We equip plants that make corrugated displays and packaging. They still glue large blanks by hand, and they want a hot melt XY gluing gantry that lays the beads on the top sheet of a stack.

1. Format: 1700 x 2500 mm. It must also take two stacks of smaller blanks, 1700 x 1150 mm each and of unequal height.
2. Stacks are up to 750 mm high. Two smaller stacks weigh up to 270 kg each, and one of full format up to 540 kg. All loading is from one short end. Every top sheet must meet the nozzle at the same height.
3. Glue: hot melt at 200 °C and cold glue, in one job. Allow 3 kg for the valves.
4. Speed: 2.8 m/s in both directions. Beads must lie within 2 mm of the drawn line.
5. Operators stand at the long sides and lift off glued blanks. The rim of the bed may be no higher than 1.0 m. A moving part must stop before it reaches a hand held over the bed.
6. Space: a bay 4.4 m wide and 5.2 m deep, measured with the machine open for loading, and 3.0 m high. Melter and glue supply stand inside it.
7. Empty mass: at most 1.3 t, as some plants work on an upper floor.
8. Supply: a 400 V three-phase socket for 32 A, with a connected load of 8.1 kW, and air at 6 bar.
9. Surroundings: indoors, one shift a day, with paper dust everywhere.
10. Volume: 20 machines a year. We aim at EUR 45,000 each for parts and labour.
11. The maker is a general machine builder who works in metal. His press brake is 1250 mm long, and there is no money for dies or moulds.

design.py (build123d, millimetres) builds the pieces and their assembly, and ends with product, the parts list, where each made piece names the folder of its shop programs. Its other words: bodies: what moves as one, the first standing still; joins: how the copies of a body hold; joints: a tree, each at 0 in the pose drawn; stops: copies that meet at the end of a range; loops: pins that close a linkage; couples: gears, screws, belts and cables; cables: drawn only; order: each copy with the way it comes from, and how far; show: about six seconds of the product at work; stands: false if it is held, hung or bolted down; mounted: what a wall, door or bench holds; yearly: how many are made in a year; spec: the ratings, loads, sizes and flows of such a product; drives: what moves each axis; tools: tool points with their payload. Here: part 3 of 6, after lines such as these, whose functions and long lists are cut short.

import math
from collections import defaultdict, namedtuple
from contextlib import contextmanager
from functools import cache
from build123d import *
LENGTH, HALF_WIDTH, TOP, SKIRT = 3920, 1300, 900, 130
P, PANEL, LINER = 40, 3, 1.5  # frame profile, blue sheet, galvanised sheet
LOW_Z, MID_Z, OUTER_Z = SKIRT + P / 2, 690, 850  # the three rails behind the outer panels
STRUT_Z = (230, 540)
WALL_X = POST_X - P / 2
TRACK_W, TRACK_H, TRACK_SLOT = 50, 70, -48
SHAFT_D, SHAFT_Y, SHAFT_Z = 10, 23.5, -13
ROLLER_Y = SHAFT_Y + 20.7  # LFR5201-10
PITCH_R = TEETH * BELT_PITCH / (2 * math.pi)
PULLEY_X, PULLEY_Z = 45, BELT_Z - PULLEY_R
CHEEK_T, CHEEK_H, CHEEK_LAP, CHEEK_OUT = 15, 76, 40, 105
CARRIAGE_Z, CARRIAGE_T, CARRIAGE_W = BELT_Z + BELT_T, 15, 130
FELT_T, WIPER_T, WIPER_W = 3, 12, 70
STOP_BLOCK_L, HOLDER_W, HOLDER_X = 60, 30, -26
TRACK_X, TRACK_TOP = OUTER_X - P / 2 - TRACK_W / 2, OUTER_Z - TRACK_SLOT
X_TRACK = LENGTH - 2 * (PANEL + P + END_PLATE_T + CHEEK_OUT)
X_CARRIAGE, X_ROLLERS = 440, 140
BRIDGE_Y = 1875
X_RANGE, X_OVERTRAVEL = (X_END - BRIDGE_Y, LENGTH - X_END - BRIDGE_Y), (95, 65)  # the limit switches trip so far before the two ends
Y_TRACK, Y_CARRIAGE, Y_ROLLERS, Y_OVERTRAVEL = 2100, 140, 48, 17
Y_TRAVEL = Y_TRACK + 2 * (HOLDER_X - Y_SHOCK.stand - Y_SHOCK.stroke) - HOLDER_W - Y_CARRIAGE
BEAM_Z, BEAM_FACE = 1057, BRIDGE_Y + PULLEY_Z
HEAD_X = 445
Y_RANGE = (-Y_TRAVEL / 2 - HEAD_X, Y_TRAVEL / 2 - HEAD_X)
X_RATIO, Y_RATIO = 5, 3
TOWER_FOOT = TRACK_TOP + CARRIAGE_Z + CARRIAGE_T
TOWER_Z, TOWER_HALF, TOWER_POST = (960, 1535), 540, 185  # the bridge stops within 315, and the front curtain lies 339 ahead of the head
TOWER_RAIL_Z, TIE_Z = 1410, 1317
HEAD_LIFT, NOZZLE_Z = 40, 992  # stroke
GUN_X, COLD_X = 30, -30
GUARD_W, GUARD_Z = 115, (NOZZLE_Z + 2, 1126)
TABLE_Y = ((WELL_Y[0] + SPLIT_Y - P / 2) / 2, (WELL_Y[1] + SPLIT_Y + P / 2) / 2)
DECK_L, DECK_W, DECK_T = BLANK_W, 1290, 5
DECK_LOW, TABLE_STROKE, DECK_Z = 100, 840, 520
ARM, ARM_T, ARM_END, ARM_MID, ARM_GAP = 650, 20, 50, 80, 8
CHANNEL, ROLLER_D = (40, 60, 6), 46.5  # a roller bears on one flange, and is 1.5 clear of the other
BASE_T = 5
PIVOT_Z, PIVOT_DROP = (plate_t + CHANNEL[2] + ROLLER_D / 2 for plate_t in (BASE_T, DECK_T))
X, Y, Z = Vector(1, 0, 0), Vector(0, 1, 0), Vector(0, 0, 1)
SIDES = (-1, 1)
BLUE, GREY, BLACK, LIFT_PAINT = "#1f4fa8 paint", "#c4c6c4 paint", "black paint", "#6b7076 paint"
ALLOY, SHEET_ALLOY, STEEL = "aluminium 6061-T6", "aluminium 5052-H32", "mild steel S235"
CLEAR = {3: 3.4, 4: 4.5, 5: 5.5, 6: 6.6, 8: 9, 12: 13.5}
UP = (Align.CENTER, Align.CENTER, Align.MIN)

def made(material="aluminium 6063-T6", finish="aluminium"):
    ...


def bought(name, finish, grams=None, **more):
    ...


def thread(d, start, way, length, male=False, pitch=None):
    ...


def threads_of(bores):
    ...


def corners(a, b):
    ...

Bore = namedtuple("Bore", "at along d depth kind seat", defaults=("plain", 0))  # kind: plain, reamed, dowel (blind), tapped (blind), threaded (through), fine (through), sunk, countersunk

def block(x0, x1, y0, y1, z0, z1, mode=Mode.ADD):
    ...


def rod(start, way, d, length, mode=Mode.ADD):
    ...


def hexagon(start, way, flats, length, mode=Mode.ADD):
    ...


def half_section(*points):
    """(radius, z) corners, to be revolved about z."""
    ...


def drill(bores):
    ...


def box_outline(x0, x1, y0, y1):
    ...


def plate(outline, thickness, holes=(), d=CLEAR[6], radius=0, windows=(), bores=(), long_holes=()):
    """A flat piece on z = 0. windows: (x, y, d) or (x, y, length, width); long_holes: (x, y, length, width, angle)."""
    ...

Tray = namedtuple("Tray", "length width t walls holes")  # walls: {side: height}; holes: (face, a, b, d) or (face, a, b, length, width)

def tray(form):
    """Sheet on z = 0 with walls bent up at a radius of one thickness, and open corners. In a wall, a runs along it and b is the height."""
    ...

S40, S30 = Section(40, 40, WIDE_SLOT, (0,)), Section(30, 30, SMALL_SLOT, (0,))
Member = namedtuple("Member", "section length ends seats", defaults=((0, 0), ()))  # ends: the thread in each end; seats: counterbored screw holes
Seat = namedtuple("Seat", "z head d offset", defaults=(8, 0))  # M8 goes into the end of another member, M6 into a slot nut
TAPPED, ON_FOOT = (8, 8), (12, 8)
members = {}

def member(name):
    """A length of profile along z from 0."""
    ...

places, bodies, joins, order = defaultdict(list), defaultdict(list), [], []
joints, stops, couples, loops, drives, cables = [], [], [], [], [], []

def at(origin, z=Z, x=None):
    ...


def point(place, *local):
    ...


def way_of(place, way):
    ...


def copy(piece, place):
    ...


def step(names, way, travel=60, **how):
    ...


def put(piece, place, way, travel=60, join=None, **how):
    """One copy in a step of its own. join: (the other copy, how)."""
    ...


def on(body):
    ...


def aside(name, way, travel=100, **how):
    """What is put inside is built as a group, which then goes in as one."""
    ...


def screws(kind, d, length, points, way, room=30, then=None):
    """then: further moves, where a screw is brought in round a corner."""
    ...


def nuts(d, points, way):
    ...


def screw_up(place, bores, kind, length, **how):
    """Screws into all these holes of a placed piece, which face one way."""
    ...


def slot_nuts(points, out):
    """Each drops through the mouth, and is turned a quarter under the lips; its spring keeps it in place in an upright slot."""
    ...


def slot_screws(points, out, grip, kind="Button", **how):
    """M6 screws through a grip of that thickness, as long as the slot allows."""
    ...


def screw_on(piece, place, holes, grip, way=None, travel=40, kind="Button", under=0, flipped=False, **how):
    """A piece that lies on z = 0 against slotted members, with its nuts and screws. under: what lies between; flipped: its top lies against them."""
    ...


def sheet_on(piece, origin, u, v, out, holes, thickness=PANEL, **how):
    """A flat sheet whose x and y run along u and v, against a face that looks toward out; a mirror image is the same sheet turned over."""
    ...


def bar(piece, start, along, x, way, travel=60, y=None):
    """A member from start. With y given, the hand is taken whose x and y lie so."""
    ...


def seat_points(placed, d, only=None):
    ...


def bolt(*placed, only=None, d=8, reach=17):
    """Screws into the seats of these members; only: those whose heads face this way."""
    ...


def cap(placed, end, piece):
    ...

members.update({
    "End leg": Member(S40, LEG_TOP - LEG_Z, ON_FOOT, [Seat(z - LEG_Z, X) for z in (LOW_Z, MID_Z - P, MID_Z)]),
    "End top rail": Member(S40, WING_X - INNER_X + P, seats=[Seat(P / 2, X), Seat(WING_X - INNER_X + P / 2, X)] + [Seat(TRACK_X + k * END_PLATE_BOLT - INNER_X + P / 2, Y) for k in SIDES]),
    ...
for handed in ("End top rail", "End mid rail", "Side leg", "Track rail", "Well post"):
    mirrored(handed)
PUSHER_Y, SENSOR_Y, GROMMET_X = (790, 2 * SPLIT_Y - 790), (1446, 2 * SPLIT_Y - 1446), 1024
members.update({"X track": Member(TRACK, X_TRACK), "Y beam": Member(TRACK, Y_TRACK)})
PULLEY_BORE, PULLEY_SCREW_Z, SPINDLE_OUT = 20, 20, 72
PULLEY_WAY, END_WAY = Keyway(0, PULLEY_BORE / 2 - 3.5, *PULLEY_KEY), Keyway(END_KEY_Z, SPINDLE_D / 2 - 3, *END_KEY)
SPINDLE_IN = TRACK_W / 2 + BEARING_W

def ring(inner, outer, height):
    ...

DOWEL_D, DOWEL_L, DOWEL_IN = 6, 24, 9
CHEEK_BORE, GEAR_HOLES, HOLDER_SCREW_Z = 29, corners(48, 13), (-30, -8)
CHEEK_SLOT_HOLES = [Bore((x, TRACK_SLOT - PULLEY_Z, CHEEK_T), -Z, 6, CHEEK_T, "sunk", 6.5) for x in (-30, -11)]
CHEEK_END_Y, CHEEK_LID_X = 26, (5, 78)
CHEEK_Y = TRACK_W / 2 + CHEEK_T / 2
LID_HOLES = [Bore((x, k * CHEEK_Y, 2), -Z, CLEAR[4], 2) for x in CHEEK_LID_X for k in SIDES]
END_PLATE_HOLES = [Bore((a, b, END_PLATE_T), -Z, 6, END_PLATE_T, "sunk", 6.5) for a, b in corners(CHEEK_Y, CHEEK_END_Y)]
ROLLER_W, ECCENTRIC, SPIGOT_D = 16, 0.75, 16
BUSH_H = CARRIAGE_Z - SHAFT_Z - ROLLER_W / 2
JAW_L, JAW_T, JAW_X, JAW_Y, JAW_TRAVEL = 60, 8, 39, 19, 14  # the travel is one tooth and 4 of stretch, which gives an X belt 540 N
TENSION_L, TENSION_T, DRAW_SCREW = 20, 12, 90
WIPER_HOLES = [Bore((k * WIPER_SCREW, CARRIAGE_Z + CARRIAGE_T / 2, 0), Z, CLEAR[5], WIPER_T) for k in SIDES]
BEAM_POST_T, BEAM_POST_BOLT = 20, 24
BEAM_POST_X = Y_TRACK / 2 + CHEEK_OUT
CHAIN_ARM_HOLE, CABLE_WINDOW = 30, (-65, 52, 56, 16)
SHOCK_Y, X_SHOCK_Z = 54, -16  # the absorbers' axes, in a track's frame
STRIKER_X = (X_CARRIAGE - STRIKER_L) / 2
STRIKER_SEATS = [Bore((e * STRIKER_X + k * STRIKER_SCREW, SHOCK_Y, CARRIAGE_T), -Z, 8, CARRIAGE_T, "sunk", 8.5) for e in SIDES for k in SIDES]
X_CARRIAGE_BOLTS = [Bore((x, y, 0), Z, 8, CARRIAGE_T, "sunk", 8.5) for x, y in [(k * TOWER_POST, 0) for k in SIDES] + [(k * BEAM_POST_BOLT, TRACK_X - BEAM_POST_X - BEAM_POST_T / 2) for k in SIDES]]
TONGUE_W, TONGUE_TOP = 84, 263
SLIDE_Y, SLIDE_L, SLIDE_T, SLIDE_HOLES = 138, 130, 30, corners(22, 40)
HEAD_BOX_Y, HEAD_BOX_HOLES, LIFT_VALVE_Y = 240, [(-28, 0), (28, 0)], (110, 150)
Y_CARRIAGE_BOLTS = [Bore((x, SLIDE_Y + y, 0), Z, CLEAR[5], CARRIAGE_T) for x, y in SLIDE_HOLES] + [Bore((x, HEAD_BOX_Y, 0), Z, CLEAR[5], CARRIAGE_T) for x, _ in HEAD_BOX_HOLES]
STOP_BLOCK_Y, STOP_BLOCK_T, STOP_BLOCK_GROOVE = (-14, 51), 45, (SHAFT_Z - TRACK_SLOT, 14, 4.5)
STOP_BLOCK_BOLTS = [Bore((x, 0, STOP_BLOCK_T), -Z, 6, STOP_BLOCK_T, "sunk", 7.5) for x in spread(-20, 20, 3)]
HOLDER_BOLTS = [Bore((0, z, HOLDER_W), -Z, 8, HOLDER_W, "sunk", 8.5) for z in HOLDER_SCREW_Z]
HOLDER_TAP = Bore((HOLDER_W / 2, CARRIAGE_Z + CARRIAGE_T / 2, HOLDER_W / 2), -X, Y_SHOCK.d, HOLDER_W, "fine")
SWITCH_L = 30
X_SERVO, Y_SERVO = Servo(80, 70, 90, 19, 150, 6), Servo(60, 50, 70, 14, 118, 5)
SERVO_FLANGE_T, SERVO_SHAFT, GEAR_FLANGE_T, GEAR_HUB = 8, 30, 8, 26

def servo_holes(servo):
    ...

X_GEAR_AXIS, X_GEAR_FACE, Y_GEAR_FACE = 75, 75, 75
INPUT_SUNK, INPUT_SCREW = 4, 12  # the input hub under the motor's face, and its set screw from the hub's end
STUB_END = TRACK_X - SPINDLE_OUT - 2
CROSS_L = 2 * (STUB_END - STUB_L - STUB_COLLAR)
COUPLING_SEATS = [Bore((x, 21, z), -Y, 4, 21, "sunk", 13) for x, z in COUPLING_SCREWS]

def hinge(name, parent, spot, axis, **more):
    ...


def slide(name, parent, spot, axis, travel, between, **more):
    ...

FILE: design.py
def carriage(piece, place, length, rollers, wiper_piece):
    """The plate with its rollers, belt tensioner and wipers. Gives the plate and the fixed jaw."""
    up, ahead = way_of(place, Z), way_of(place, X)
    name = put(piece, place, up)
    spots = corners(rollers, ROLLER_Y)
    step([copy("Eccentric bush" if y < 0 else "Centric bush", place * Pos(x, y, 0)) for x, y in spots], -up)
    step([copy("Track roller", place * Pos(x, y, -BUSH_H - ROLLER_W / 2)) for x, y in spots], -up)
    step([copy("Roller bolt", place * at((x, y, -BUSH_H - ROLLER_W), -Z)) for x, y in spots], -up, 80)
    step([copy("Roller washer", place * Pos(x, y, CARRIAGE_T)) for x, y in spots], up, 30)
    nuts(12, [point(place, x, y, CARRIAGE_T + 2.5) for x, y in spots], up)
    jaws = [put("Belt jaw", place * Pos(k * JAW_X, 0, 0), -up) for k in SIDES]
    for k, over in zip(SIDES, ("Tension anchor", "Tension block")):
        put(over, place * Pos(k * JAW_X, 0, CARRIAGE_T), up)
    screws("Cap", 6, DRAW_SCREW, [point(place, -JAW_X - TENSION_L / 2, 0, CARRIAGE_T + TENSION_T / 2)], -ahead)
    screws("Cap", 6, TENSION_T + CARRIAGE_T + JAW_T, [point(place, x, y, CARRIAGE_T + TENSION_T) for x, y in corners(JAW_X, JAW_Y)], up)
    for k in SIDES:
        end = place * at((k * length / 2, 0, -CARRIAGE_Z), X * k, Y * k)
        put("Wiper felt", end, ahead * k)
        put(wiper_piece, end * Pos(0, 0, FELT_T), ahead * k)
        screws("Button", 5, 25, [point(end, *b.at[:2], FELT_T + WIPER_T) for b in WIPER_HOLES], ahead * k)
    return name, jaws[0]


def track(piece, unit, shaft):
    length = members[piece].length
    placed = bar(piece, point(unit, -length / 2, 0, 0), way_of(unit, X), way_of(unit, Y), way_of(unit, Z))
    for k in SIDES:
        put(shaft, unit * Pos(0, k * SHAFT_Y, SHAFT_Z), way_of(unit, X), length, join=(placed.name, "crimp"))
    return placed


Housing = namedtuple("Housing", "end pulley spindle axis cheeks")

def housing(end, body, spindle_piece="Idler spindle", toward=1, cheeks=("Cheek", "Cheek mirrored")):
    """A pulley between two cheeks at a track's end; end has x pointing away from the track. toward: the side of the spindle's keyed end. The bearing in the second cheek floats."""
    out, across = way_of(end, X), way_of(end, Y)
    axis = end * at((PULLEY_X, 0, PULLEY_Z), Y * toward, X)
    along, outer_rings = way_of(axis, Z), []
    with aside(f"{body}, {len(places['Pulley']) + 1}", out):
        with on(body):
            shaft = put(spindle_piece, axis, along)
            if spindle_piece != "Idler spindle":
                put("Pulley key", axis * Pos(PULLEY_WAY.floor, 0, 0), out, 20)
            pulley = put("Pulley", axis, along, 110)
            put("Set screw", axis * at((-PULLEY_BORE / 2 - 8, 0, PULLEY_SCREW_Z), -X), -out, 30)
        for k in SIDES:
            seat = axis * at((0, 0, k * TRACK_W / 2), Z * k)
            outer_rings.append(copy("Bearing outer ring", seat))
            with on(body):
                inner = copy("Bearing inner ring", seat)
            step([inner, outer_rings[-1]], along * k, 70)
            joins.append([inner, shaft, "press"])
    put("Wave washer", end * at((PULLEY_X, SPINDLE_IN, PULLEY_Z), Y, X), across, 70)
    names = []
    for k, piece in zip(SIDES, cheeks):
        place = end * at((0, k * TRACK_W / 2, PULLEY_Z), -Y, X)
        spots = [point(place, b.at[0], b.at[1], 0) for b in CHEEK_SLOT_HOLES]
        slot_nuts(spots, across * k)
        names.append(put(piece, place, across * k, 70, join=(outer_rings[toward < 0], "press") if k < 0 else None))
        slot_screws(spots, across * k, CHEEK_T - CHEEK_SLOT_HOLES[0].seat, "Cap")
    return Housing(end, pulley, shaft, axis, names)


def dowels(unit):
    """Driven through the end plate or the beam post into both cheeks."""
    for k, name in zip(SIDES, unit.cheeks):
        put("Dowel", unit.end * at((CHEEK_OUT - DOWEL_IN, k * CHEEK_Y, PULLEY_Z), X), way_of(unit.end, X), 40, join=(name, "press"))


def buffer(piece, place):
    """Screwed into its block, and locked."""
    name = put(piece, place, way_of(place, Z), 110)
    put(piece + " nut", place, way_of(place, Z), 50)
    return name


def pulley_lid(piece, end):
    place = end * Pos(0, 0, PULLEY_Z + CHEEK_H / 2)
    put(piece, place, way_of(end, Z))
    screws("Button", 4, 8, [point(place, b.at) for b in LID_HOLES], way_of(end, Z))


def switch(unit, x, side):
    return screw_on("Limit switch", unit * at((x, side * TRACK_W / 2, TRACK_SLOT), Y * side, -X * side), [(0, 0)], 8)


def track_end(unit, length, e):
    return unit * Pos(e * length / 2, 0, 0) * Rot(0, 0, 90 - 90 * e)


def x_unit(s, ends):
    """Gives the drive housing, the belt, a belt jaw, and what meets at each end of the travel."""
    side = ("left", "right")[s > 0]
    unit = at((s * TRACK_X, LENGTH / 2, TRACK_TOP), Z, Y)
    rails, tops = ends
    with aside(f"{side} X unit", Z, 220):
        track("X track", unit, "X guide shaft")
        with aside(f"{side} X carriage", Y, X_TRACK / 2 + 400), on("bridge"):
            place = at((s * TRACK_X, BRIDGE_Y, TRACK_TOP + CARRIAGE_Z), Z, Y * s)
            _, jaw = carriage("X carriage", place, X_CARRIAGE, X_ROLLERS, "White wiper")
            strikers = [put("Striker", place * Pos(e * s * STRIKER_X, SHOCK_Y, 0), -Z) for e in SIDES]
            screw_up(place, STRIKER_SEATS, "Cap", 20)
            tower_posts(s, place)
            if s > 0:
                chain_arm()
        idler = housing(track_end(unit, X_TRACK, -1), f"{side} idler")
        driver = housing(track_end(unit, X_TRACK, 1), "cross shaft", "Through spindle" if s > 0 else "Drive spindle", -1, ("X motor cheek" if s > 0 else "Cheek", "Cheek mirrored"))
        band = put("X belt", unit, None, in_place="threaded")
        meets = []
        for e, pulley_end, striker in zip(SIDES, (idler, driver), strikers):
            place = pulley_end.end * at((CHEEK_OUT, 0, PULLEY_Z), X, Y)
            put("End plate", place, Y * e)
            dowels(pulley_end)
            screw_up(place, END_PLATE_HOLES, "Cap", 20)
            pulley_lid("Pulley lid", pulley_end.end)
            face = LENGTH / 2 + e * (X_TRACK / 2 - CHEEK_LAP - STOP_BLOCK_L)
            place = at((s * (TRACK_X - TRACK_W / 2), face + e * STOP_BLOCK_L / 2, TRACK_TOP + TRACK_SLOT), -X * s, -Y * s)
            screw_on("Stop block", place, [b.at[:2] for b in STOP_BLOCK_BOLTS], STOP_BLOCK_T - STOP_BLOCK_BOLTS[0].seat, kind="Cap")
            meets.append([striker, buffer("Buffer", at((s * (TRACK_X - SHOCK_Y), face, TRACK_TOP + X_SHOCK_Z), -Y * e, Z))])
        if s > 0:
            for y in X_SWITCH_Y:
                switch(unit, y - LENGTH / 2, 1)
        slot_nuts([f[0] for rail in rails for f in seat_points(rail, 6)], X * s)
    bolt(*rails, d=6)
    for e, top in zip(SIDES, tops):
        bolt(top, only=Y * e, reach=12)
    hinge(f"{side} idler", "frame", idler.axis.position, X)
    couples.append({"follows": f"{side} idler", "drive": "cross shaft", "between": [idler.pulley, driver.pulley], "belt": band})
    return driver, band, jaw, meets


X_LIMIT_Y = [BRIDGE_Y + end + e * (X_CARRIAGE / 2 - before + SWITCH_L / 4) for e, end, before in zip(SIDES, X_RANGE, X_OVERTRAVEL)]
X_SWITCH_Y = (X_LIMIT_Y[0], X_LIMIT_Y[1] - 90, X_LIMIT_Y[1])  # front limit, home, rear limit: all lie beyond the sweep of the cables that rise to the bridge
CROSS_AXIS = Vector(0, LENGTH / 2 + X_TRACK / 2 + PULLEY_X, TRACK_TOP + PULLEY_Z)


def x_axis(sides):
    units = {s: x_unit(s, sides[s]) for s in SIDES}
    with on("cross shaft"):
        with aside("cross shaft", Z):
            tube = put("Cross shaft", at(CROSS_AXIS - X * (CROSS_L / 2), X), Z)
            stubs = {s: put("Shaft stub", at(CROSS_AXIS + X * (s * CROSS_L / 2), X * s), X * s, join=(tube, "weld")) for s in SIDES}
        for s in SIDES:
            place = at(CROSS_AXIS + X * (s * (STUB_END + 1)), X, Y)
            halves = put("Coupling base", place * Rot(0, 0, 180), -Z), put("Coupling cap", place, Z)
            screw_up(place, COUPLING_SEATS, "Cap", 20)
            joins.extend([half, shaft, "clamp"] for half in halves for shaft in (stubs[s], units[s][0].spindle))
    driver, band, jaw, meets = units[1]
    slide("bridge", "frame", (TRACK_X, BRIDGE_Y, TRACK_TOP), Y, X_RANGE, meets)
    hinge("cross shaft", "frame", CROSS_AXIS, X)
    couples.append({"follows": "cross shaft", "drive": "bridge", "between": [driver.pulley, jaw], "belt": band})
    return driver.spindle, driver.axis


def geared_servo(letter, servo, flange, motor, shaft, axis, body, parent, ratio):
    """The gearbox goes over the keyed spindle and onto its cheek, the motor onto the gearbox."""
    out, back, rotor_body = way_of(flange, Z), way_of(motor, Z), f"{letter} rotor"
    with on(body):
        put("Gearhead key", axis * Pos(END_WAY.floor, 0, END_WAY.z), way_of(axis, X), 15)
        output = copy(f"{letter} gear output", axis * Pos(0, 0, TRACK_W / 2 + CHEEK_T))
    with on(rotor_body):
        gear_input = copy(f"{letter} gear input", motor * at((0, 0, -INPUT_SUNK), -Z, X))
        rotor = copy(f"{letter} rotor", motor)
    step([copy(f"{letter} gearbox", flange), output, gear_input], out, 60)
    screws("Cap", 6, 20, [point(flange, x, y, GEAR_FLANGE_T) for x, y in GEAR_HOLES], out)
    stator = copy(f"{letter} motor", motor)
    step([stator, rotor], back, 50)
    screws("Cap", servo.screw, 16, [point(motor, x, y, SERVO_FLANGE_T) for x, y in servo_holes(servo)], back, room=servo.length)
    with on(rotor_body):
        put("Set screw", motor * at((0, servo.shaft / 2 + 8, -INPUT_SUNK - INPUT_SCREW), Y), way_of(motor, Y), 45)
    joins.append([output, shaft, "press"])
    hinge(rotor_body, parent, motor.position, back)
    couples.append({"follows": rotor_body, "drive": body, "ratio": ratio, "between": [gear_input, output], "unit": True})
    return [stator, rotor]


X_FLANGE = at(CROSS_AXIS + X * (TRACK_X + TRACK_W / 2 + CHEEK_T), X, Y)
X_MOTOR_AT = X_FLANGE * at((0, -X_GEAR_FACE, X_GEAR_AXIS), -Y, Z)
Y_UNIT = at((0, BEAM_FACE, BEAM_Z), -Y, X)
Y_FLANGE = at((Y_TRACK / 2 + PULLEY_X, BRIDGE_Y, BEAM_Z + TRACK_W / 2 + CHEEK_T), Z, X)
Y_MOTOR_AT = Y_FLANGE * Pos(0, 0, Y_GEAR_FACE) * Rot(0, 0, 180)


def force(torque, ratio):
    """At the belt, from the motor's N m, through a gearbox of 95%."""
    return round(0.95 * torque * ratio / PITCH_R * 1000)


def x_drive(shaft, axis):
    by = geared_servo("X", X_SERVO, X_FLANGE, X_MOTOR_AT, shaft, axis, "cross shaft", "frame", X_RATIO)
    drives.append({"joint": "bridge", "by": by, "rated": force(2.4, X_RATIO), "peak": force(7.2, X_RATIO), "speed": 2800, "brake": False})


Y_SWITCH_X = Y_TRAVEL / 2 - Y_OVERTRAVEL + Y_ROLLERS + SWITCH_L / 2


def y_axis():
    with on("bridge"):
        with aside("Y unit", Z, 500):
            track("Y beam", Y_UNIT, "Y guide shaft")
            with aside("Y carriage", X, Y_TRACK / 2), on("head"):
                head, jaw = carriage("Y carriage", Y_UNIT * Pos(HEAD_X, 0, CARRIAGE_Z), Y_CARRIAGE, Y_ROLLERS, "Wiper")
            idler = housing(track_end(Y_UNIT, Y_TRACK, -1), "Y idler", cheeks=("Cheek", "Y idler cheek"))
            driver = housing(track_end(Y_UNIT, Y_TRACK, 1), "Y pulley", "Drive spindle", 1, ("Cheek", "Y motor cheek"))
            band = put("Y belt", Y_UNIT, None, in_place="threaded")
            by = geared_servo("Y", Y_SERVO, Y_FLANGE, Y_MOTOR_AT, driver.spindle, driver.axis, "Y pulley", "bridge", Y_RATIO)
            meets = []
            for s, (end, *_) in zip(SIDES, (idler, driver)):
                pulley_lid("Beam pulley lid", end)
                place = end * at((HOLDER_X, TRACK_W / 2 + CHEEK_T, 0), Y, -X)
                put("Buffer holder", place, way_of(place, Z))
                screw_up(place, HOLDER_BOLTS, "Cap", 35)
                meets.append([head, buffer("Head buffer", place * at(HOLDER_TAP.at, X, Y))])
                switch(Y_UNIT, s * Y_SWITCH_X, 1)
        for s, pulley_end in zip(SIDES, (idler, driver)):
            dowels(pulley_end)
            screw_up(beam_post_at(s), BEAM_POST_SEATS, "Cap", 25)
    slide("head", "bridge", (HEAD_X, BEAM_FACE, BEAM_Z), X, Y_RANGE, meets)
    hinge("Y pulley", "bridge", driver.axis.position, Z)
    hinge("Y idler", "bridge", idler.axis.position, Z)
    couples.append({"follows": "Y pulley", "drive": "head", "between": [driver.pulley, jaw], "belt": band})
    couples.append({"follows": "Y idler", "drive": "Y pulley", "between": [idler.pulley, driver.pulley], "belt": band})
    drives.append({"joint": "head", "by": by, "rated": force(1.27, Y_RATIO), "peak": force(3.8, Y_RATIO), "speed": 2800, "brake": False})


# ================================================================ towers
TOWER_STUB_L, TOWER_STUB_T, END_BAR_T = TOWER_HALF - TOWER_POST - P / 2, 20, 10
TOWER_STUB_Z = TOWER_Z[0] - TOWER_STUB_T / 2  # under the light curtain
TOWER_SHEET_Y, TOWER_SHEET_HOLES = (300, 480), [(TOWER_POST, z) for z in (1000, 1340)]  # a sheet's screws in a stub and in a post, from the bridge's middle
TOWER_TOP_Z = TOWER_Z[1] - P / 2
members.update({
    "Tower post": Member(S40, TOWER_Z[1] - P - TOWER_FOOT, TAPPED, [Seat(TOWER_STUB_Z - TOWER_FOOT, X)]),
    "Tower top rail": Member(S40, 2 * TOWER_HALF, TAPPED, [Seat(TOWER_HALF + k * TOWER_POST, X) for k in SIDES]),
    "Tower rail": Member(S30, 2 * TOWER_HALF - 24, seats=[Seat(TOWER_HALF - 12 + k * TOWER_POST, X, 6) for k in SIDES]),
    "Upper tie": Member(S40, 2 * BEAM_POST_X, TAPPED),
})

@made()
def make_tower_post():
    return member("Tower post")


@made()
def make_tower_top_rail():
    return member("Tower top rail")


TOWER_STUB_TAPS = [Bore((0, 0, z), way, 8, 24, "tapped") for z, way in ((0, Z), (TOWER_STUB_L, -Z))] + [Bore((-P / 2, 0, y - TOWER_POST - P / 2), X, 6, 12, "tapped") for y in TOWER_SHEET_Y]


@made(ALLOY)
def make_tower_stub():
    return plate(box_outline(-P / 2, P / 2, -TOWER_STUB_T / 2, TOWER_STUB_T / 2), TOWER_STUB_L, bores=TOWER_STUB_TAPS)


@made(SHEET_ALLOY, "aluminium")
def make_tower_sheet():  # closes a tower from its post to the light curtain, and leaves the curtain's view free
    return plate(box_outline(TOWER_POST - P / 2 + 2, TOWER_HALF - 40, TOWER_STUB_Z - 10, TOWER_RAIL_Z - 17), LINER, TOWER_SHEET_HOLES + [(y, TOWER_STUB_Z) for y in TOWER_SHEET_Y], radius=5)


@made()
def make_tower_rail():
    return member("Tower rail")


@made()
def make_upper_tie():
    return member("Upper tie")


BEAM_POST_SEATS = [Bore((a, b, BEAM_POST_T), -Z, 6, BEAM_POST_T, "sunk", 6.5) for a, b in corners(CHEEK_END_Y, CHEEK_Y)]
TIE_SEAT = Bore((0, TIE_Z - BEAM_Z, BEAM_POST_T), -Z, 8, BEAM_POST_T, "sunk", 8.5)
BEAM_POST_HOLES = [*BEAM_POST_SEATS, TIE_SEAT] + [Bore((k * BEAM_POST_BOLT, TOWER_FOOT - BEAM_Z, BEAM_POST_T / 2), Y, 8, 20, "tapped") for k in SIDES] + [Bore((0, k * CHEEK_Y, BEAM_POST_T), -Z, DOWEL_D, BEAM_POST_T, "reamed") for k in SIDES]


@made(ALLOY)
def make_beam_post():  # carries one end of the beam and of the upper tie
    half = [(CHEEK_H / 2, TOWER_FOOT - BEAM_Z), (CHEEK_H / 2, 60), (P / 2 + 2, 110), (P / 2 + 2, TIE_Z - BEAM_Z + P / 2)]
    return plate(half + [(-x, y) for x, y in half[::-1]], BEAM_POST_T, bores=BEAM_POST_HOLES)


def beam_post_at(s):
    return at((s * BEAM_POST_X, BRIDGE_Y, BEAM_Z), X * s, Y * s)


CURTAIN_L, CURTAIN_SCREW, LAMP_Z, EDGE_LEAD_Z = 420, 185, 1452, 1415
CURTAIN_Z = TOWER_Z[0] + CURTAIN_L / 2 + 0.5  # its lowest beam sees a hand that lies on the top sheet
END_BAR_SEATS = [Bore((0, z, END_BAR_T), -Z, 8, END_BAR_T, "countersunk") for z in (TOWER_STUB_Z, TOWER_TOP_Z)]
CURTAIN_SEATS = [Bore((0, CURTAIN_Z + k * CURTAIN_SCREW, END_BAR_T), -Z, 5, END_BAR_T, "countersunk") for k in SIDES]
END_BAR_HOLES = [*CURTAIN_SEATS, Bore((0, LAMP_Z, END_BAR_T), -Z, 6, END_BAR_T, "threaded"), Bore((0, EDGE_LEAD_Z, END_BAR_T), -Z, 6, END_BAR_T)]
CURTAIN_TAPS = [Bore((0, k * CURTAIN_SCREW, 0), Z, 5, 9, "tapped") for k in SIDES]


@made(ALLOY)
def make_end_bar():
    return plate(box_outline(-P / 2, P / 2, TOWER_STUB_Z - 14, TOWER_Z[1]), END_BAR_T, bores=END_BAR_SEATS + END_BAR_HOLES)


@bought("safety edge 34 x 22 x 575 with adhesive carrier, 8k2", "black rubber", 300, material="rubber EPDM")
def make_safety_edge():
    with BuildPart() as part:
        block(-17, 17, *TOWER_Z, 0, 22)
        fillet(part.edges().filter_by(Axis.Y).group_by(Axis.Z)[-1], 9)
    return part.part


@bought("safety light curtain bar, type 2, 24 V, 410 protected", "#e0b010 paint", 430, material="aluminium", threads=threads_of(CURTAIN_TAPS))
def make_light_curtain():  # looks along +x
    with BuildPart() as part:
        block(-15, 15, -CURTAIN_L / 2, CURTAIN_L / 2, 0, 36)
        fillet(part.edges().filter_by(Axis.Y).group_by(Axis.Z)[-1], 4)
        block(14, 15, 5 - CURTAIN_L / 2, CURTAIN_L / 2 - 5, 10, 26, Mode.SUBTRACT)
        drill(CURTAIN_TAPS)
    return part.part


@bought("LED signal lamp 24 V 1 W, orange", "#e8661c plastic", 25, material="PC", threads=[thread(6, (0, 0, 0), -Z, 8, True)])
def make_signal_lamp():
    with BuildPart() as part:
        revolve(half_section((0, -8), (3, -8), (3, 0), (17, 0), (17, 18), (14, 28), (7, 33), (0, 33)), Axis.Z)
    return part.part


TOWER_BOX_Z, TOWER_BOX, TOWER_BOX_LUG = 1180, (44, 120, 90), 70


@bought("terminal box 120 x 90 x 44, 24 terminals", "#b4b8bc plastic", 350, material="PC")
def make_terminal_box():
    w, h, d = TOWER_BOX
    with BuildPart() as part:
        block(-w / 2, w / 2, -h / 2, h / 2, 0, d)
        fillet(part.edges().filter_by(Axis.X), 5)
        block(-12, 12, -TOWER_BOX_LUG - 10, TOWER_BOX_LUG + 10, 0, 4)
        drill([Bore((0, k * TOWER_BOX_LUG, 0), Z, CLEAR[6], 4) for k in SIDES])
    return part.part


CHAIN_X, CHAIN_W, CHAIN_H, CHAIN_R, CHAIN_LINK, CHAIN_LINKS = 1075, 56, 30, 100, 40, 46
CHAIN_Z = [STRUT_Z[1] + P / 2 + LINER + CHAIN_H / 2 + 2 * CHAIN_R * k for k in (0, 1)]
CHAIN_ARM_Y = BRIDGE_Y + CABLE_WINDOW[0] + 100
CHAIN_ARM_SCREWS = [(k * CHAIN_ARM_HOLE, TOWER_FOOT - CARRIAGE_T / 2) for k in SIDES]
CHAIN_ARM_TAPS = [(k * 15, CHAIN_Z[1]) for k in SIDES]


@made("stainless steel 304", "stainless steel")
def make_chain_arm():  # draws the energy chain along
    return plate(box_outline(-42, 42, CHAIN_Z[1] - 20, TOWER_FOOT), PANEL, CHAIN_ARM_SCREWS + CHAIN_ARM_TAPS, radius=5)


def tower_posts(s, place):
    posts = [bar("Tower post", (s * TRACK_X, BRIDGE_Y + e * TOWER_POST, TOWER_FOOT), Z, -Y * e, Z) for e in SIDES]
    put("Beam post", beam_post_at(s), Z)
    screw_up(place, X_CARRIAGE_BOLTS, "Cap", 25)
    for e, post in zip(SIDES, posts):
        put("Tower stub", at((s * TRACK_X, BRIDGE_Y + e * (TOWER_POST + P / 2), TOWER_STUB_Z), Y * e, X * s), Y * e)
        bolt(post)


def towers():
    with on("bridge"):
        bar("Upper tie", (-BEAM_POST_X, BRIDGE_Y, TIE_Z), X, Y, Z, 250)
        for s in SIDES:
            x, out = s * TRACK_X, X * s
            screw_up(beam_post_at(s), [TIE_SEAT], "Cap", 30)
            bolt(bar("Tower top rail", (x, BRIDGE_Y - TOWER_HALF, TOWER_TOP_Z), Y, Z, Z))
            for e in SIDES:
                place = at((x, BRIDGE_Y + e * TOWER_HALF, 0), Y * e, -X * e)
                with aside(f"tower end {s}, {e}", Y * e):
                    end_bar = put("End bar", place, Y * e)
                    curtain = at((x, BRIDGE_Y + e * TOWER_HALF, CURTAIN_Z), -Y * e, -out)
                    put("Light curtain", curtain, -Y * e)
                    screw_up(place, CURTAIN_SEATS, "Flat", 16)
                    put("Signal lamp", at((x, BRIDGE_Y + e * TOWER_HALF, LAMP_Z), -Y * e), -Y * e, 20)
                screw_up(place, END_BAR_SEATS, "Flat", 30)
                put("Safety edge", place * Pos(0, 0, END_BAR_T), Y * e, join=(end_bar, "glue"))
            slot_nuts([Vector(x - s * P / 2, BRIDGE_Y + e * TOWER_POST, TOWER_RAIL_Z) for e in SIDES], -out)
            rail = bar("Tower rail", (x - s * (P / 2 + 15), BRIDGE_Y - members["Tower rail"].length / 2, TOWER_RAIL_Z), Y, -out, -out)
            bolt(rail, d=6)
            for end in (0, 1):
                cap(rail, end, "Small cap")
            screw_on("Terminal box", at((x, BRIDGE_Y - TOWER_POST + P / 2, TOWER_BOX_Z), Y, -X), [(0, k * TOWER_BOX_LUG) for k in SIDES], 4, way=out)
            for e in SIDES:
                sheet_on("Tower sheet", (x - s * P / 2, BRIDGE_Y, 0), Y * e, Z, -out, TOWER_SHEET_HOLES, LINER)
                screws("Button", 6, 10, [Vector(x - s * (P / 2 + LINER), BRIDGE_Y + e * y, TOWER_STUB_Z) for y in TOWER_SHEET_Y], -out)
        screw_on("Earth clamp", EARTH_CLAMPS["bridge"], [(0, 0)], EARTH_CLAMP_T, way=X)


# ================================================================ glue head: x across, y up from the beam's middle, z toward the doors
HEAD_AT = Y_UNIT * Pos(HEAD_X, 0, CARRIAGE_Z + CARRIAGE_T)
SLIDE_TABLE_T, TOOL_T, TOOL_W = 12, 10, GUARD_W - 2 * LINER
TOOL_AT = HEAD_AT * Pos(0, 0, SLIDE_T + SLIDE_TABLE_T)
NOZZLE_Y, NOZZLE_OUT = NOZZLE_Z - BEAM_Z, 62
LIFT_SLIDE = "pneumatic guided cylinder, bore 20, stroke 40, with an end lock for the raised position and two reed switches"
SLIDE_TAPS = [Bore((x, y, 0), Z, 5, 12, "tapped") for x, y in SLIDE_HOLES]
TABLE_TAPS = [Bore((x, y - 10, SLIDE_TABLE_T), -Z, 5, SLIDE_TABLE_T, "threaded") for x, y in corners(17, 30)]


@bought(LIFT_SLIDE, "aluminium", 520, material="aluminium", threads=threads_of(SLIDE_TAPS))
def make_lift_slide_body():
    with BuildPart() as part:
        block(-30, 30, -SLIDE_L / 2, SLIDE_L / 2, 0, SLIDE_T)
        block(-6.05, 6.05, -20 - HEAD_LIFT, 30, 20, SLIDE_T, Mode.SUBTRACT)
        block(-12.05, 12.05, -20 - HEAD_LIFT, 30, 10, 20.05, Mode.SUBTRACT)
        drill(SLIDE_TAPS)
    return part.part


@bought(LIFT_SLIDE, "stainless steel", 260, material="steel", threads=threads_of(TABLE_TAPS))
def make_lift_slide_table():
    with BuildPart() as part:
        block(-25, 25, -SLIDE_L / 2, SLIDE_L / 2, 0.05, SLIDE_TABLE_T)
        block(-6, 6, -20, 30, 20 - SLIDE_T, 1)
        block(-12, 12, -20, 30, 10.05 - SLIDE_T, 20 - SLIDE_T)
        drill(TABLE_TAPS)
    return part.part


GUN_BOLTS = [Bore((GUN_X + x, y, 0), Z, CLEAR[5], TOOL_T) for x, y in corners(13, 14)]
CLAMP_BOLTS = [Bore((COLD_X + k * 16, 0, 0), Z, CLEAR[5], TOOL_T) for k in SIDES]
TOOL_SEATS = [Bore((b.at[0], SLIDE_Y + b.at[1], TOOL_T), -Z, 5, TOOL_T, "sunk", 5.5) for b in TABLE_TAPS]
GUARD_SCREW_Y = (-35, 45)
GUARD_TAPS = [Bore((k * TOOL_W / 2, y, TOOL_T / 2), -X * k, 4, 8, "tapped") for k in SIDES for y in GUARD_SCREW_Y]
TOOL_HOLES = GUN_BOLTS + CLAMP_BOLTS + TOOL_SEATS + GUARD_TAPS


@made(ALLOY)
def make_tool_plate():
    half = [(TOOL_W / 2, -50), (TOOL_W / 2, 66), (26, 90), (26, SLIDE_Y + SLIDE_L / 2)]
    return plate(half + [(-x, y) for x, y in half[::-1]], TOOL_T, radius=8, bores=TOOL_HOLES)


GUN_PAD, GUN_PAD_T, HOSE_OUT, UNION_TOP, CUFF_L = (45, 50), 10, 30, 80, 130
GUN_PAD_HOLES = [Bore((x, y, GUN_PAD_T), -Z, CLEAR[5], GUN_PAD_T) for x, y in corners(13, 14)]
GUN_TAPS = [Bore((x, y, GUN_PAD_T), Z, 5, 15, "tapped") for x, y in corners(13, 14)]
HOSE_UNION = {"d": 14.3, "pitch": 1.41}  # 9/16-18 UNF


GUN_WASHER_T = 3


@bought("insulating washer 5.3 x 12 x 3, ceramic", "white plastic", 1, material="glass")
def make_gun_washer():  # under each of the gun's screws
    return ring(5.3, 12, GUN_WASHER_T)


@made("PPS-GF40", "#7a4a22 plastic")
def make_gun_pad():  # bears 220 C for good, and passes about 12 W to the plate
    return plate(box_outline(-GUN_PAD[0] / 2, GUN_PAD[0] / 2, -GUN_PAD[1] / 2, GUN_PAD[1] / 2), GUN_PAD_T, bores=GUN_PAD_HOLES)


@bought("hot melt gun 230 V 180 W, 200 C, with Pt100, cut-out, filter and 24 V valve", "#8c9096 paint", 1200, material="aluminium",
        threads=threads_of(GUN_TAPS) + [thread(start=(0, UNION_TOP, HOSE_OUT), way=-Y, length=12, male=True, **HOSE_UNION)])
def make_hot_melt_gun():
    with BuildPart() as part:
        block(-22, 22, -34, 30, GUN_PAD_T, NOZZLE_OUT - 11)
        block(-11, 11, NOZZLE_Y + 16, 34, NOZZLE_OUT - 11, NOZZLE_OUT + 11)
        block(-10, 10, 34, 64, NOZZLE_OUT - 12, NOZZLE_OUT + 14)
        hexagon((0, NOZZLE_Y + 16, NOZZLE_OUT), -Y, 16, 8)  # nozzle nut 1/2-20 UNF
        with Locations(Plane((0, NOZZLE_Y + 8, NOZZLE_OUT), z_dir=-Y)):
            Cone(4, 1, 8, align=UP)
        hexagon((0, 30, HOSE_OUT), Y, 19, UNION_TOP - 44)
        rod((0, 30, HOSE_OUT), Y, HOSE_UNION["d"], UNION_TOP - 30)
        drill(GUN_TAPS)
    return part.part


@bought("heated hose 230 V 600 W with Pt100, bore 8: end cuff and union", "black rubber", 350, material="rubber", threads=[thread(start=(0, 0, -10), way=Z, length=10, **HOSE_UNION)])
def make_hose_cuff():
    with BuildPart() as part:
        revolve(half_section((0, 8), (18, 8), (27, 40), (27, CUFF_L - 12), (19, CUFF_L), (0, CUFF_L)), Axis.Z)
        hexagon((0, 0, -10), Z, 19, 19)
        rod((0, 0, -10), Z, HOSE_UNION["d"], 10, Mode.SUBTRACT)
    return part.part


COLD_D, LASER_D, LASER_OUT, CLAMP_L, CLAMP_W, CLAMP_T = 22, 12, 26, 78, 42, 24
CLAMP_TAPS = [Bore((k * 16, 0, 0), -Y, 5, 10, "tapped") for k in SIDES]
CLAMP_BORES = [Bore((0, -out, CLAMP_T / 2), -Z, d, CLAMP_T, "reamed") for out, d in ((NOZZLE_OUT, COLD_D), (LASER_OUT, LASER_D))]
CLAMP_SETS = [Bore((-CLAMP_W / 2, b.at[1], 0), X, 5, (CLAMP_W - b.d) / 2 + 1, "threaded") for b in CLAMP_BORES]


@made(ALLOY)
def make_valve_holder():
    with BuildPart() as part:
        block(-CLAMP_W / 2, CLAMP_W / 2, -CLAMP_L, 0, -CLAMP_T / 2, CLAMP_T / 2)
        drill(CLAMP_TAPS + CLAMP_BORES + CLAMP_SETS)
    return part.part


@bought("cold glue valve 24 V 8 W", "stainless steel", 280, material="stainless steel")
def make_cold_glue_valve():
    with BuildPart() as part:
        r = COLD_D / 2 - 0.02
        revolve(half_section((0, NOZZLE_Y), (1, NOZZLE_Y), (4, NOZZLE_Y + 8), (7, NOZZLE_Y + 8), (7, NOZZLE_Y + 20), (r, NOZZLE_Y + 24), (r, 12), (14, 12), (14, 55), (6, 55), (6, 70), (0, 70)), Axis.Z)
    return part.part


@bought("teaching laser 24 V 1 mW, red spot", "black anodised aluminium", 20, material="aluminium")
def make_laser_pointer():
    with BuildPart() as part:
        r = LASER_D / 2 - 0.02
        revolve(half_section((0, -35), (r, -35), (r, 12), (7.5, 12), (7.5, 28), (0, 28)), Axis.Z)
    return part.part


GUARD_DEEP, GUARD_MID = 96, sum(GUARD_Z) / 2 - BEAM_Z
GUARD = Tray(GUARD_W, GUARD_Z[1] - GUARD_Z[0], LINER, {"-x": GUARD_DEEP, "+x": GUARD_DEEP}, [(side, GUARD_MID - y, GUARD_DEEP - TOOL_T / 2 - 3, CLEAR[4]) for side in ("-x", "+x") for y in GUARD_SCREW_Y])


@made("stainless steel 304", "#e6e6e2 paint")
def make_head_guard():
    return tray(GUARD)


HEAD_BOX_TAPS = [Bore((x, y, 0), Z, 5, 10, "tapped") for x, y in HEAD_BOX_HOLES]


@bought("sensor and valve distributor box, 8 ports, 24 V", "#e6e6e2 plastic", 180, material="PBT-GF30", threads=threads_of(HEAD_BOX_TAPS))
def make_head_box():
    with BuildPart() as part:
        block(-43, 43, -21, 21, 0, 46)
        fillet(part.edges().filter_by(Axis.Z), 4)
        drill(HEAD_BOX_TAPS)
    return part.part


@bought("5/2 solenoid air valve 24 V 2 W", "black plastic", 120, material="aluminium")
def make_lift_valve():
    with BuildPart() as part:
        block(-16, 16, -30, 30, 0, 22)
        block(-13, 13, 30, 70, 0, 26)
        drill([Bore((0, k * (LIFT_VALVE_Y[1] - LIFT_VALVE_Y[0]) / 2, 0), Z, CLEAR[4], 22) for k in SIDES])
    return part.part


NOZZLE = point(TOOL_AT, GUN_X, NOZZLE_Y, TOOL_T + NOZZLE_OUT)


def glue_head():
    front = TOOL_AT * Pos(0, 0, TOOL_T)
    with on("nozzle"):
        table = copy("Lift slide table", HEAD_AT * Pos(0, SLIDE_Y, SLIDE_T))
    with on("head"):
        cylinder = copy("Lift slide body", HEAD_AT * Pos(0, SLIDE_Y, 0))
        step([cylinder, table], -Y)
        put("Head box", HEAD_AT * Pos(0, HEAD_BOX_Y, 0), -Y)
        screw_up(HEAD_AT * Pos(0, 0, -CARRIAGE_T), Y_CARRIAGE_BOLTS, "Button", 25)
        valve = HEAD_AT * at((-TONGUE_W / 2, sum(LIFT_VALVE_Y) / 2, -CARRIAGE_T / 2), -X, Z)
        put("Lift valve", valve, -X)
        screws("Cap", 4, 30, [point(HEAD_AT, -TONGUE_W / 2 - 22, y, -CARRIAGE_T / 2) for y in LIFT_VALVE_Y], -X)
    with on("nozzle"):
        with aside("glue valves", -Y):
            put("Tool plate", TOOL_AT, -Y)
            put("Gun pad", front * Pos(GUN_X, 0, 0), -Y)
            put("Hot melt gun", front * Pos(GUN_X, 0, 0), -Y)
            step([copy("Gun washer", TOOL_AT * at(b.at, -Z)) for b in GUN_BOLTS], Y)
            screw_up(TOOL_AT * Pos(0, 0, -GUN_WASHER_T), GUN_BOLTS, "Button", 35)
            holder = front * Pos(COLD_X, 0, 0)
            put("Valve holder", holder * Rot(-90, 0, 0), -Y)
            screw_up(TOOL_AT, CLAMP_BOLTS, "Button", 16)
            for piece, out, d in (("Cold glue valve", NOZZLE_OUT, COLD_D), ("Laser pointer", LASER_OUT, LASER_D)):
                put(piece, holder * at((0, 0, out), Y), Z, 100)
                put("Set screw", holder * at((0.02 - d / 2 - 8, 0, out), -X), -X, 30)
        screw_up(TOOL_AT, TOOL_SEATS, "Cap", 12)
        put("Hose cuff", front * at((GUN_X, UNION_TOP, HOSE_OUT), Y), Z, 30)
        put("Head guard", TOOL_AT * at((0, GUARD_MID, GUARD_DEEP - 3), -Z, X), -Y, 120)
        for k in SIDES:
            screws("Button", 4, 8, [point(TOOL_AT, k * GUARD_W / 2, y, TOOL_T / 2) for y in GUARD_SCREW_Y], X * k)
    slide("nozzle", "head", NOZZLE, Z, (-HEAD_LIFT, 0), [[table, cylinder]] * 2)
    drives.append({"joint": "nozzle", "by": [cylinder, table], "rated": 160, "peak": 190, "speed": 200, "brake": True})  # the end lock holds it when raised


# ================================================================ scissor lifts: x along the arms, y across, from the middle of a table
S355 = "structural steel S355"
INNER_ARM_Y = 320  # its inner face
OUTER_ARM_Y = INNER_ARM_Y + ARM_T + ARM_GAP
ROLLER_REACH, ROLLER_FACE, ROLLER_BOSS = 68, 24, 6.5  # from an arm's face to the web of its channel; the boss keeps the tread off the channel's root radius
WASHER_T, SHIM_T = 4, 3.8  # the shims are chosen on fitting, and take up 3 mm either way of a weldment's scatter
SEAT_D, JOURNAL_D, EYE_D = 25, 22, 20
PIN_SEAT_D, PIN_JOURNAL_D, EYE_PIN_D = SEAT_D + 0.04, JOURNAL_D - 0.06, EYE_D - 0.06
AXLE_D, AXLE_SEAT_D, COLLAR_D, COLLAR_W = 45, 50, 70, 18  # at the relief pressure, 48 kN a side: 150 MPa in the axle, 53 MPa on its bushes
COLLAR_Y = OUTER_ARM_Y + ARM_T + 0.3
YOKE_W, YOKE_T, EYE_AHEAD, EYE_RISE, EYE_W, EYE_GAP, EYE_LUG_T = 75, 20, 25, 10, 26, 29, 12
FOOT_EYE, HEAD_EYE, RAM_Y = (-530, -3), (-145, 21), 255  # on the outer and the inner arms
RAM_BORE, BARREL_D, BARREL_L, PISTON_L = 55, 65, 254, 20  # a full table starts from the bottom at 145 bar, 165 with friction
TAB_SHIM, TAB_TOP = 8, LOW_Z + 25
TAB_X = WALL_X - LINER - TAB_SHIM


def scissor(deck_z):
    """The frames of the outer and the inner arms, and the two eyes of a cylinder, for that deck height."""
    angle = math.asin((deck_z - PIVOT_DROP - PIVOT_Z) / (2 * ARM))
    centre = Vector(ARM * (math.cos(angle) - 1), 0, PIVOT_Z + ARM * math.sin(angle))
    outer, inner = (at(centre, -Y, Vector(math.cos(angle), 0, k * math.sin(angle))) for k in (1, -1))
    return outer, inner, point(outer, *FOOT_EYE, 0), point(inner, *HEAD_EYE, 0)


def ram_length(deck_z):
    _, _, foot, head = scissor(deck_z)
    return (head - foot).length


RAM_SHUT, RAM_NOW, RAM_OUT = (round(ram_length(z), 2) for z in (DECK_LOW, DECK_Z, DECK_LOW + TABLE_STROKE))


@made(STEEL, LIFT_PAINT)
def make_lift_base():
    half = OUTER_ARM_Y + 2 * ARM_T + 25
    anchors = corners(740, INNER_ARM_Y + 10)  # for M12 floor anchors; the base is shimmed level under them
    windows = [(0, 0, 2 * TAB_X - 240, 2 * (INNER_ARM_Y - ROLLER_REACH - 25))] + [(FOOT_EYE[0] + 45, s * (RAM_Y - 10), 90, 70) for s in SIDES]
    return plate(box_outline(-TAB_X, TAB_X, -half, half), BASE_T, anchors, CLEAR[12], windows=windows)


@made(STEEL, LIFT_PAINT)
def make_lift_tab():  # its long hole lets the frame be levelled by 12 either way
    return plate(box_outline(-30, 30, BASE_T, TAB_TOP), BASE_T, long_holes=[(0, LOW_Z, 31, 7, 90)])


@bought("slotted shims 50 x 50, 8 thick in all, chosen on fitting", "stainless steel", material="stainless steel")
def make_tab_shim():
    return plate(box_outline(-25, 25, LOW_Z - 30, LOW_Z + 20), TAB_SHIM, long_holes=[(0, LOW_Z - 20, 47, 7, 90)])


def channel(length, bores=()):
    """The web's back on y = 0, open toward +y; the root radii are left off"""
    leg, web, wall = CHANNEL
    with BuildPart() as part:
        block(-web / 2, web / 2, 0, leg, 0, length)
        block(wall - web / 2, web / 2 - wall, wall, leg, 0, length, Mode.SUBTRACT)
        drill(bores)
    return part.part


def box_tube(w, h, wall, length):
    with BuildPart() as part:
        with BuildSketch():
            RectangleRounded(w, h, 2 * wall)
            RectangleRounded(w - 2 * wall, h - 2 * wall, wall, mode=Mode.SUBTRACT)
        extrude(amount=length)
    return part.part


BASE_RAIL_X, BASE_RAIL_L, DECK_TUBE, TIE_TUBE, TIE_X = 255, 445, (40, 60, 3), (40, 40, 3), 190
DECK_NOTCH, DECK_REST = (22, 56), 30  # a pusher's pad enters the notch
DECK_RAIL_L, DECK_TUBE_L = DECK_L - 60 - 2 * DECK_TUBE[0], DECK_W - 20
SERVICE_D, SERVICE_X, SERVICE_Y = 12, (280, 390), 24  # the pins are parked in the first holes; in the second they block the rollers of a raised table
SERVICE_HOLES = [Bore((CHANNEL[1] / 2, SERVICE_Y, x - BASE_RAIL_X), -X, SERVICE_D + 0.5, CHANNEL[1]) for x in SERVICE_X]


@made(STEEL, LIFT_PAINT)
def make_base_rail():
    return channel(BASE_RAIL_L, SERVICE_HOLES)


@bought("locking pin 12 x 59 with knob", "#c0281e plastic", material="steel")
def make_service_pin():
    with BuildPart() as part:
        r, end = SERVICE_D / 2, 1 - CHANNEL[1]
        revolve(half_section((0, end), (r - 1, end), (r, end + 1), (r, 0), (9, 0), (9, 8), (12.5, 11), (12.5, 17), (0, 17)), Axis.Z)
    return part.part

@made(STEEL, LIFT_PAINT)
def make_deck_rest():  # the lowered deck stands on four of these, and not on its cylinders
    return plate(box_outline(-DECK_REST / 2, DECK_REST / 2, -DECK_REST / 2, DECK_REST / 2), DECK_LOW - DECK_T - DECK_TUBE[1] - BASE_T)


@made(STEEL, LIFT_PAINT)
def make_deck_rail():
    return channel(DECK_RAIL_L)


@made(STEEL, LIFT_PAINT)
def make_deck_tube():
    return box_tube(*DECK_TUBE, DECK_TUBE_L)


@made(STEEL, LIFT_PAINT)
def make_arm_tie():
    return box_tube(*TIE_TUBE, 2 * INNER_ARM_Y)


@made(STEEL, "#a9adb2 paint")
def make_deck():
    return plate(box_outline(-DECK_L / 2, DECK_L / 2, -DECK_W / 2, DECK_W / 2), DECK_T, radius=10, windows=[(s * DECK_L / 2, PUSHER_Y[0] - TABLE_Y[0], 2 * DECK_NOTCH[0], DECK_NOTCH[1]) for s in SIDES])


ARM_BORES = [Bore((x, 0, ARM_T), -Z, SEAT_D, ARM_T, "reamed") for x in (-ARM, ARM)]
AXLE_BORE = Bore((0, 0, ARM_T), -Z, AXLE_SEAT_D, ARM_T, "reamed")


@made(S355, LIFT_PAINT)
def make_scissor_arm():
    with BuildPart() as part:
        with BuildSketch():
            Polygon((-ARM, -ARM_END / 2), (0, -ARM_MID / 2), (ARM, -ARM_END / 2), (ARM, ARM_END / 2), (0, ARM_MID / 2), (-ARM, ARM_END / 2), align=None)
            with Locations((-ARM, 0), (ARM, 0)):
                Circle(ARM_END / 2)
        extrude(amount=ARM_T)
        drill([*ARM_BORES, AXLE_BORE])
    return part.part


PIVOT_LUG_BORE = Bore((0, 0, ARM_T), -Z, SEAT_D, ARM_T, "reamed")


@made(S355, LIFT_PAINT)
def make_pivot_lug():
    with BuildPart() as part:
        with BuildSketch():
            Circle(ARM_END / 2)
            Polygon((-ARM_END / 2, 0), (-35, BASE_T - PIVOT_Z), (35, BASE_T - PIVOT_Z), (ARM_END / 2, 0), align=None)
        extrude(amount=ARM_T)
        drill([PIVOT_LUG_BORE])
    return part.part


def yoke(half, bores=()):
    with BuildPart() as part:
        block(-YOKE_W / 2, YOKE_W / 2, -YOKE_T / 2, YOKE_T / 2, -half, half)
        drill(bores)
    return part.part


TILT_AT, TILT_SCREW, TILT_LUG = (FOOT_EYE[0] - EYE_AHEAD - YOKE_W / 2, FOOT_EYE[1] - EYE_RISE + YOKE_T / 2), 25, 4  # on top of the outer yoke
TILT_TAPS = [Bore((0, YOKE_T / 2, k * TILT_SCREW), -Y, 4, 8, "tapped") for k in SIDES]


@bought("inclination sensor 24 V 1 W, 0 to 60 degrees within 0.1, 4 to 20 mA", "black plastic", 90, material="PBT-GF30")
def make_tilt_sensor():  # gives the deck's height by the angle of the arms
    with BuildPart() as part:
        block(-15, 15, -18, 18, 0, 25)
        block(-8, 8, -TILT_SCREW - 7, TILT_SCREW + 7, 0, TILT_LUG)
        drill([Bore((0, k * TILT_SCREW, 0), Z, CLEAR[4], TILT_LUG) for k in SIDES])
    return part.part


@made(S355, LIFT_PAINT)
def make_outer_yoke():
    return yoke(OUTER_ARM_Y, TILT_TAPS)


@made(S355, LIFT_PAINT)
def make_inner_yoke():
    return yoke(INNER_ARM_Y)


EYE_LUG_BORE = Bore((0, 0, EYE_LUG_T), -Z, EYE_D, EYE_LUG_T, "reamed")


@made(S355, LIFT_PAINT)
def make_eye_lug():  # hooks over the edge of a yoke, which lies toward -x
    top = YOKE_T / 2 - EYE_RISE
    with BuildPart() as part:
        with BuildSketch():
            Circle(18)
            Polygon((0, 18), (-35, 18), (-70, 6), (-70, top), (-EYE_AHEAD, top), (-EYE_AHEAD, -18), (0, -18), align=None)
        extrude(amount=EYE_LUG_T)
        drill([EYE_LUG_BORE])
    return part.part


def lift_pin(length):
    """Pressed into the first eye up to its head; what turns on it follows."""
    seat, r = PIN_SEAT_D / 2, PIN_JOURNAL_D / 2
    with BuildPart() as part:
        revolve(half_section((0, 3), (15.5, 3), (16, 2.5), (16, 0), (seat, 0), (seat, 1 - ARM_T), (seat - 0.5, -ARM_T), (r, -ARM_T), (r, 1 - length), (r - 1, -length), (0, -length)), Axis.Z)
    return part.part


@made("alloy steel 42CrMo4", "steel")
def make_pivot_pin():
    return lift_pin(2 * ARM_T + ARM_GAP - 1)


@made("alloy steel 42CrMo4", "steel")
def make_roller_pin():
    return lift_pin(ARM_T + ROLLER_REACH - 2)


@made("cast iron", "steel")
def make_lift_roller():
    r, bore, end = ROLLER_D / 2, JOURNAL_D / 2, ROLLER_REACH - SHIM_T - 0.6
    first, last = end - ROLLER_BOSS - ROLLER_FACE, end - ROLLER_BOSS
    with BuildPart() as part:
        revolve(half_section((bore, 0), (16, 0), (16, first), (r - 1, first), (r, first + 1), (r, last - 1), (r - 1, last), (16, last), (16, end), (bore, end)), Axis.Z)
    return part.part


@bought("PTFE-lined wrapped bush 22 x 25 x 20", "bronze", material="steel")
def make_pivot_bush():
    return ring(JOURNAL_D, SEAT_D + 0.02, ARM_T)


@bought("bronze thrust washer 22.2 x 38 x 4", "bronze", material="bronze")
def make_thrust_washer():
    return ring(22.2, 38, WASHER_T)


@bought("shim rings DIN 988 22 x 32, 3.8 thick in all", "steel", material="steel")
def make_pivot_shim():
    return ring(22.2, 32, SHIM_T)


@bought("hard-chromed bar 45 f7 x 780, C45", "chrome", material="steel")
def make_scissor_axle():  # runs through all four arms
    half = COLLAR_Y + COLLAR_W + 3.7
    with BuildPart() as part:
        rod((0, 0, -half), Z, AXLE_D - 0.05, 2 * half)
        chamfer(part.edges().filter_by(GeomType.CIRCLE), 2)
    return part.part


@bought("PTFE-lined wrapped bush 45 x 50 x 20", "bronze", material="steel")
def make_axle_bush():
    return ring(AXLE_D, AXLE_SEAT_D + 0.02, ARM_T)


@bought("bronze thrust washer 45.2 x 66 x 4", "bronze", material="bronze")
def make_axle_washer():
    return ring(45.2, 66, WASHER_T)


@bought("shim rings DIN 988 45 x 56, 3.8 thick in all", "steel", material="steel")
def make_axle_shim():
    return ring(45.2, 56, SHIM_T)


COLLAR_TAP = Bore((COLLAR_D / 2, 0, COLLAR_W / 2), -X, 10, 14, "threaded")


@bought("set collar DIN 705 A 45", "blackened steel", material="steel", threads=threads_of([COLLAR_TAP]))
def make_axle_collar():
    with BuildPart() as part:
        add(ring(AXLE_D, COLLAR_D, COLLAR_W))
        drill([COLLAR_TAP])
    return part.part


@bought("ISO4026 M10x12", "blackened steel")
def make_collar_screw():
    with BuildPart() as part:
        rod((0, 0, 0), -Z, 10, 12)
        hexagon((0, 0, 0), -Z, 5, 4.5, Mode.SUBTRACT)
    return part.part


EYE_SHIM_T = 2
EYE_GRIP = EYE_GAP + 2 * EYE_LUG_T + EYE_SHIM_T


@bought("shim rings DIN 988 20 x 28, 2 thick in all", "steel", material="steel")
def make_eye_shim():
    return ring(20.2, 28, EYE_SHIM_T)


CIRCLIP_GROOVE = (9.5, -EYE_GRIP - 1.7, -EYE_GRIP - 0.2)  # DIN 471 20 x 1.2: radius, from, to


@made("alloy steel 42CrMo4", "steel")
def make_eye_pin():
    r, (root, low, high) = EYE_PIN_D / 2, CIRCLIP_GROOVE
    with BuildPart() as part:
        revolve(half_section((0, 3), (12, 3), (12.5, 2.5), (12.5, 0), (r, 0), (r, high), (root, high), (root, low), (r, low), (r, low - 2), (r - 1, low - 3), (0, low - 3)), Axis.Z)
    return part.part


@bought("circlip DIN 471 20 x 1.2", "blackened steel", material="spring steel")
def make_circlip():
    with BuildPart() as part:
        with BuildSketch():
            Circle(12.2)
            Circle(9.5, mode=Mode.SUBTRACT)
            with Locations((11, 0)):
                Rectangle(6, 2, mode=Mode.SUBTRACT)
        extrude(amount=1.2)
    return part.part


RAM = "single-acting hydraulic cylinder, bore 55, rod 30, 200 bar, with PTFE-lined eyes and hose-burst valve"
PISTON_SHUT, RAM_PORT, PORT_TOP = 42, 52, BARREL_D / 2 + 9


@bought(RAM, "black paint", material="steel")
def make_ram_barrel():  # along x from its eye; the eye's axis is z
    with BuildPart() as part:
        rod((30, 0, 0), X, BARREL_D, BARREL_L - 30)
        rod((0, 0, -EYE_W / 2), Z, 36, EYE_W)
        block(0, 31, -18, 18, -EYE_W / 2, EYE_W / 2)
        rod((0, 0, -EYE_W / 2), Z, EYE_D, EYE_W, Mode.SUBTRACT)
        rod((PISTON_SHUT, 0, 0), X, RAM_BORE, PISTON_L + RAM_OUT - RAM_SHUT, Mode.SUBTRACT)
        rod((PISTON_SHUT, 0, 0), X, 30.06, BARREL_L, Mode.SUBTRACT)
        for k in SIDES:
            hexagon((RAM_PORT, 0, k * PORT_TOP), -Z * k, 19, 12)  # ports G1/4, one plugged
    return part.part


@bought(RAM, "chrome", material="steel")
def make_ram_rod():
    with BuildPart() as part:
        rod((PISTON_SHUT - RAM_SHUT, 0, 0), X, RAM_BORE - 0.06, PISTON_L)
        rod((PISTON_SHUT - RAM_SHUT, 0, 0), X, 30, RAM_SHUT - PISTON_SHUT - 30)
        rod((0, 0, -EYE_W / 2), Z, 36, EYE_W)
        block(-31, 0, -14, 14, -EYE_W / 2, EYE_W / 2)
        rod((0, 0, -EYE_W / 2), Z, EYE_D, EYE_W, Mode.SUBTRACT)
    return part.part


def across(frame, x, y, side, turned=False):
    """A place on an arm's frame, moved to y = side of the table; its z looks toward -y."""
    return frame * Pos(x, y, -side) * Rot(0, 180 * turned, 0)


def flat_at(frame, x, y, first, last, turned=False):
    """For a flat piece that lies between two y of the table."""
    return across(frame, x, y, min(first, last) if turned else max(first, last), turned)


def scissor_frame(frame, face, yoke_piece, eye, turned):
    """Two arms welded to their yoke, with the lugs of both cylinders."""
    way = 1 if turned else -1
    beam = put(yoke_piece, across(frame, eye[0] + way * (EYE_AHEAD + YOKE_W / 2), eye[1] - EYE_RISE, 0), Z)
    for s in SIDES:
        for k in SIDES:
            near = s * RAM_Y + k * EYE_GAP / 2
            put("Eye lug", flat_at(frame, *eye, near, near + k * EYE_LUG_T, turned), way_of(frame, Y), join=(beam, "weld"))
    ties = [beam, put("Arm tie", across(frame, TIE_X, 0, INNER_ARM_Y), Z)] if turned else [beam]
    for s in SIDES:
        arm = put("Scissor arm", flat_at(frame, 0, 0, s * face, s * (face + ARM_T)), Y * s)
        joins.extend([arm, tie, "weld"] for tie in ties)
        yield arm
